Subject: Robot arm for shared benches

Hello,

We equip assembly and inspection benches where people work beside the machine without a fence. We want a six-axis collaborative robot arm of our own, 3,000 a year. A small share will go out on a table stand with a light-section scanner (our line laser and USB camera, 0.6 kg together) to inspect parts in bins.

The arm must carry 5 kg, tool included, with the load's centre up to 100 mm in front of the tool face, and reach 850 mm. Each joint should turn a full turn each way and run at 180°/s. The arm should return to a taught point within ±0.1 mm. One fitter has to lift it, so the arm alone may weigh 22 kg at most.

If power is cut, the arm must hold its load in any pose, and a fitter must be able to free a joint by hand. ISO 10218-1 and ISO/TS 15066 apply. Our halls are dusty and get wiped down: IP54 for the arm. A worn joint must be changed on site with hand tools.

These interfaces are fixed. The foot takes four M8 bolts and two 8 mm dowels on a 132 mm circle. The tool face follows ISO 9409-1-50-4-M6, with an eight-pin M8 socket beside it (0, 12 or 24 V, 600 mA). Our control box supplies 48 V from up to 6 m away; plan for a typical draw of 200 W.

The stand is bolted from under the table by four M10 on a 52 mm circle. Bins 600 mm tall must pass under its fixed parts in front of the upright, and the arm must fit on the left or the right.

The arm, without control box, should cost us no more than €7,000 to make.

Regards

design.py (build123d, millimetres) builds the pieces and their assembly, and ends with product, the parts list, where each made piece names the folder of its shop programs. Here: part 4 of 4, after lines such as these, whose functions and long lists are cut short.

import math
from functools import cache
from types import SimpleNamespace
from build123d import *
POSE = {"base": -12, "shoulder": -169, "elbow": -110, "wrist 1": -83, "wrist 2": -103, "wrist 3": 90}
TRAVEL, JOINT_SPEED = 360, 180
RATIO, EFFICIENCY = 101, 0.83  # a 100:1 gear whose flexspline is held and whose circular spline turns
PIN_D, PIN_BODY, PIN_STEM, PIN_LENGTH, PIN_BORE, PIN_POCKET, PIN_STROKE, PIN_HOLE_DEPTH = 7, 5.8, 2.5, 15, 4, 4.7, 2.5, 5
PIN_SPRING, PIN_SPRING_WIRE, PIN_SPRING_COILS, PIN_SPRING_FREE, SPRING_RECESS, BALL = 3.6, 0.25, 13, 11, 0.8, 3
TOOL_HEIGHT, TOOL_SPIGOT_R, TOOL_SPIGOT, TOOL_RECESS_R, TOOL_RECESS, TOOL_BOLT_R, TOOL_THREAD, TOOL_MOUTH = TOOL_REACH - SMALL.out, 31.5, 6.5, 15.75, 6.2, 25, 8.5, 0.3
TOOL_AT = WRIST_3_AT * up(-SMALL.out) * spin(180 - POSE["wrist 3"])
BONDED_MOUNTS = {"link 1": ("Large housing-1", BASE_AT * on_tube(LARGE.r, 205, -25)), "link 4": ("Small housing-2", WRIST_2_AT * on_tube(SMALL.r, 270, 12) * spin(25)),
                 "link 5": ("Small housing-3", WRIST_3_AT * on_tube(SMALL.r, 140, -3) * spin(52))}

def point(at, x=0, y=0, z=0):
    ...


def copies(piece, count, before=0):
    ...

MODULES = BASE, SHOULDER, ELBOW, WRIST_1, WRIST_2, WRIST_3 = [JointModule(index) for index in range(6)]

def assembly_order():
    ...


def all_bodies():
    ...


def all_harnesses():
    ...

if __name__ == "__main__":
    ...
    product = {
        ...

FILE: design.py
        "bodies": all_bodies(),
        "joins": [
            # TIG welds
            ["Stub-1", "Post-1", "weld"], ["Post insert-1", "Post-1", "weld"], ["Cross tube-1", "Stub-1", "weld"], ["Top plate-1", "Post-1", "weld"],
            *[[flange, "Cross tube-1", "weld"] for flange in copies("Stand flange", 2)],
            # Epoxy on the sleeves
            *[[flange, "Upper tube-1", "glue"] for flange in copies("Upper flange", 2)], ["Forearm tube-1", "Elbow adapter-1", "glue"], ["Forearm flange-1", "Forearm tube-1", "glue"],
            # Dowels, cable fixings and the insides of the joints
            *[[dowel, "Stand flange-1", "press"] for dowel in copies("Foot dowel", 2)], ["Tool dowel-1", "Scanner plate-1", "press"],
            ["Upper strap-1", "Upper tube-1", "tie"], ["Forearm strap-1", "Forearm tube-1", "tie"], ["Post tie-1", "Post-1", "tie"], ["Stub tie-1", "Stub-1", "tie"],
            ["Flange tie-1", "Tool flange-1", "tie"], *[[f"Bonded mount-{n}", housing, "glue"] for n, (housing, _) in enumerate(BONDED_MOUNTS.values(), 1)],
            *[join for m in MODULES for join in m.joins()]],
        "joints": [m.joints()[kind] for kind in range(5) for m in MODULES],
        "couples": [{"follows": m.rotor, "drive": m.name, "ratio": RATIO, "between": [m("wave generator"), m("circular spline")], "unit": True} for m in MODULES],
        "drives": [{"joint": m.name, "by": [m("stator"), m("rotor")], "rated": m.j.rated, "peak": m.j.peak, "speed": JOINT_SPEED, "brake": True} for m in MODULES]
        + [{"joint": m.brake, "by": [m("Solenoid"), m("Plunger")], "rated": 0.7, "peak": 1.4, "speed": 150} for m in MODULES],
        "followers": [{"joint": m.pin, "between": [m("Brake pin"), m("Plunger")], "toward": 1} for m in MODULES],
        "stops": [{"joint": joint, "at": at, "between": m.all(*pair)} for m in MODULES for joint, at, *pair in (
            (m.pin, 0, "Brake pin", "bearing carrier"), (m.pin, PIN_STROKE, "Brake pin", "Pin guide"), (m.brake, 0, "Plunger", "Solenoid"), (m.brake, PIN_STROKE, "Plunger", "Solenoid"))],
        "springs": [{"copy": m("Pin spring"), "from": [m.link, m.on_pin(-SPRING_RECESS)], "to": [m.pin, m.on_pin(PIN_POCKET)]} for m in MODULES],
        "tools": [{"on": "Tool flange-1", "at": point(TOOL_AT, z=-TOOL_HEIGHT), "payload_kg": 5}],
        # 48 V, 6 A (12 A for seconds): from the control box through its slow 6.3 A fuse and stop contactors, by the base cable, then from board to board.
        #   Each wrist board has a 3 A fuse at its inlet. The box's chopper and dump resistor lie on the arm's side of the contactors, and take the motors' returned energy
        #   from 52 V; a suppressor diode on each drive board takes the spikes.
        #   The stop button on the pendant gives a stop of category 1: the drives ramp to rest under power, and after 0.5 s the box's two-channel timer opens the contactors
        #   and switches the resistor on. Under 42 V a comparator on each board cuts off the gate drivers of motor and solenoid, and the spring lifts the brake pin.
        #   If the supply fails at speed, the comparator lags by up to 0.2 s, in which the drive brakes on the motor's own energy.
        #   Each brake solenoid (soldered on) lies on this rail: 0.33 A for 0.1 s, then chopped to a quarter.
        # 12 V, 0.6 A: from each drive board's converter, through that cut-off, for its gate drivers.
        # 3.3 V, 0.1 A: from each board's second converter, for its controller, RS-485 transceiver, current amplifiers and the three encoder readers (soldered on).
        # Motors: three leads each to J3 of the joint's own board; large 12 A (15 A peak), small 2.5 A (5 A peak).
        # 0, 12 or 24 V, 0.6 A: from the tool board's converter to the M8 socket, with two outputs, two inputs and two analogue inputs.
        # Scanner: 12 V for the laser and USB for the camera come from its own computer, by two cables outside the arm.
        "harnesses": all_harnesses(),
        "order": assembly_order(),
        "show": [{"move": dict(zip(POSE, angles)), "seconds": seconds} for angles, seconds in (
            ((-22, -10, 4, 8, -20, 0), 0.8), ((-22, 28, -19, -7, -20, 0), 1.2), ((12, 30, -21, -7, 13, 0), 0.9), ((12, 30, -21, -7, 13, 90), 0.7),
            ((12, 4, 5, -7, 13, 150), 1.1), ((12, 4, 5, -7, 13, 0), 0.9), ((0, 0, 0, 0, 0, 0), 0.6))]
        + [{"move": {m.brake: lift for m in MODULES}, "seconds": 0.2} for lift in (PIN_STROKE, 0)],
        "stands": False,
        "mounted": ["Post-1"],
        "spec": {"grams": 18400 + 13000 + 1200,
                 "volts": 48, "watts": 200, "ip": 54,  # the arm's; the scanner's covers are open
                 "mates": [["Foot-1", "PCD 132"], ["Tool flange-1", "PCD 50"], ["Post insert-1", "PCD 52"]]},
    }
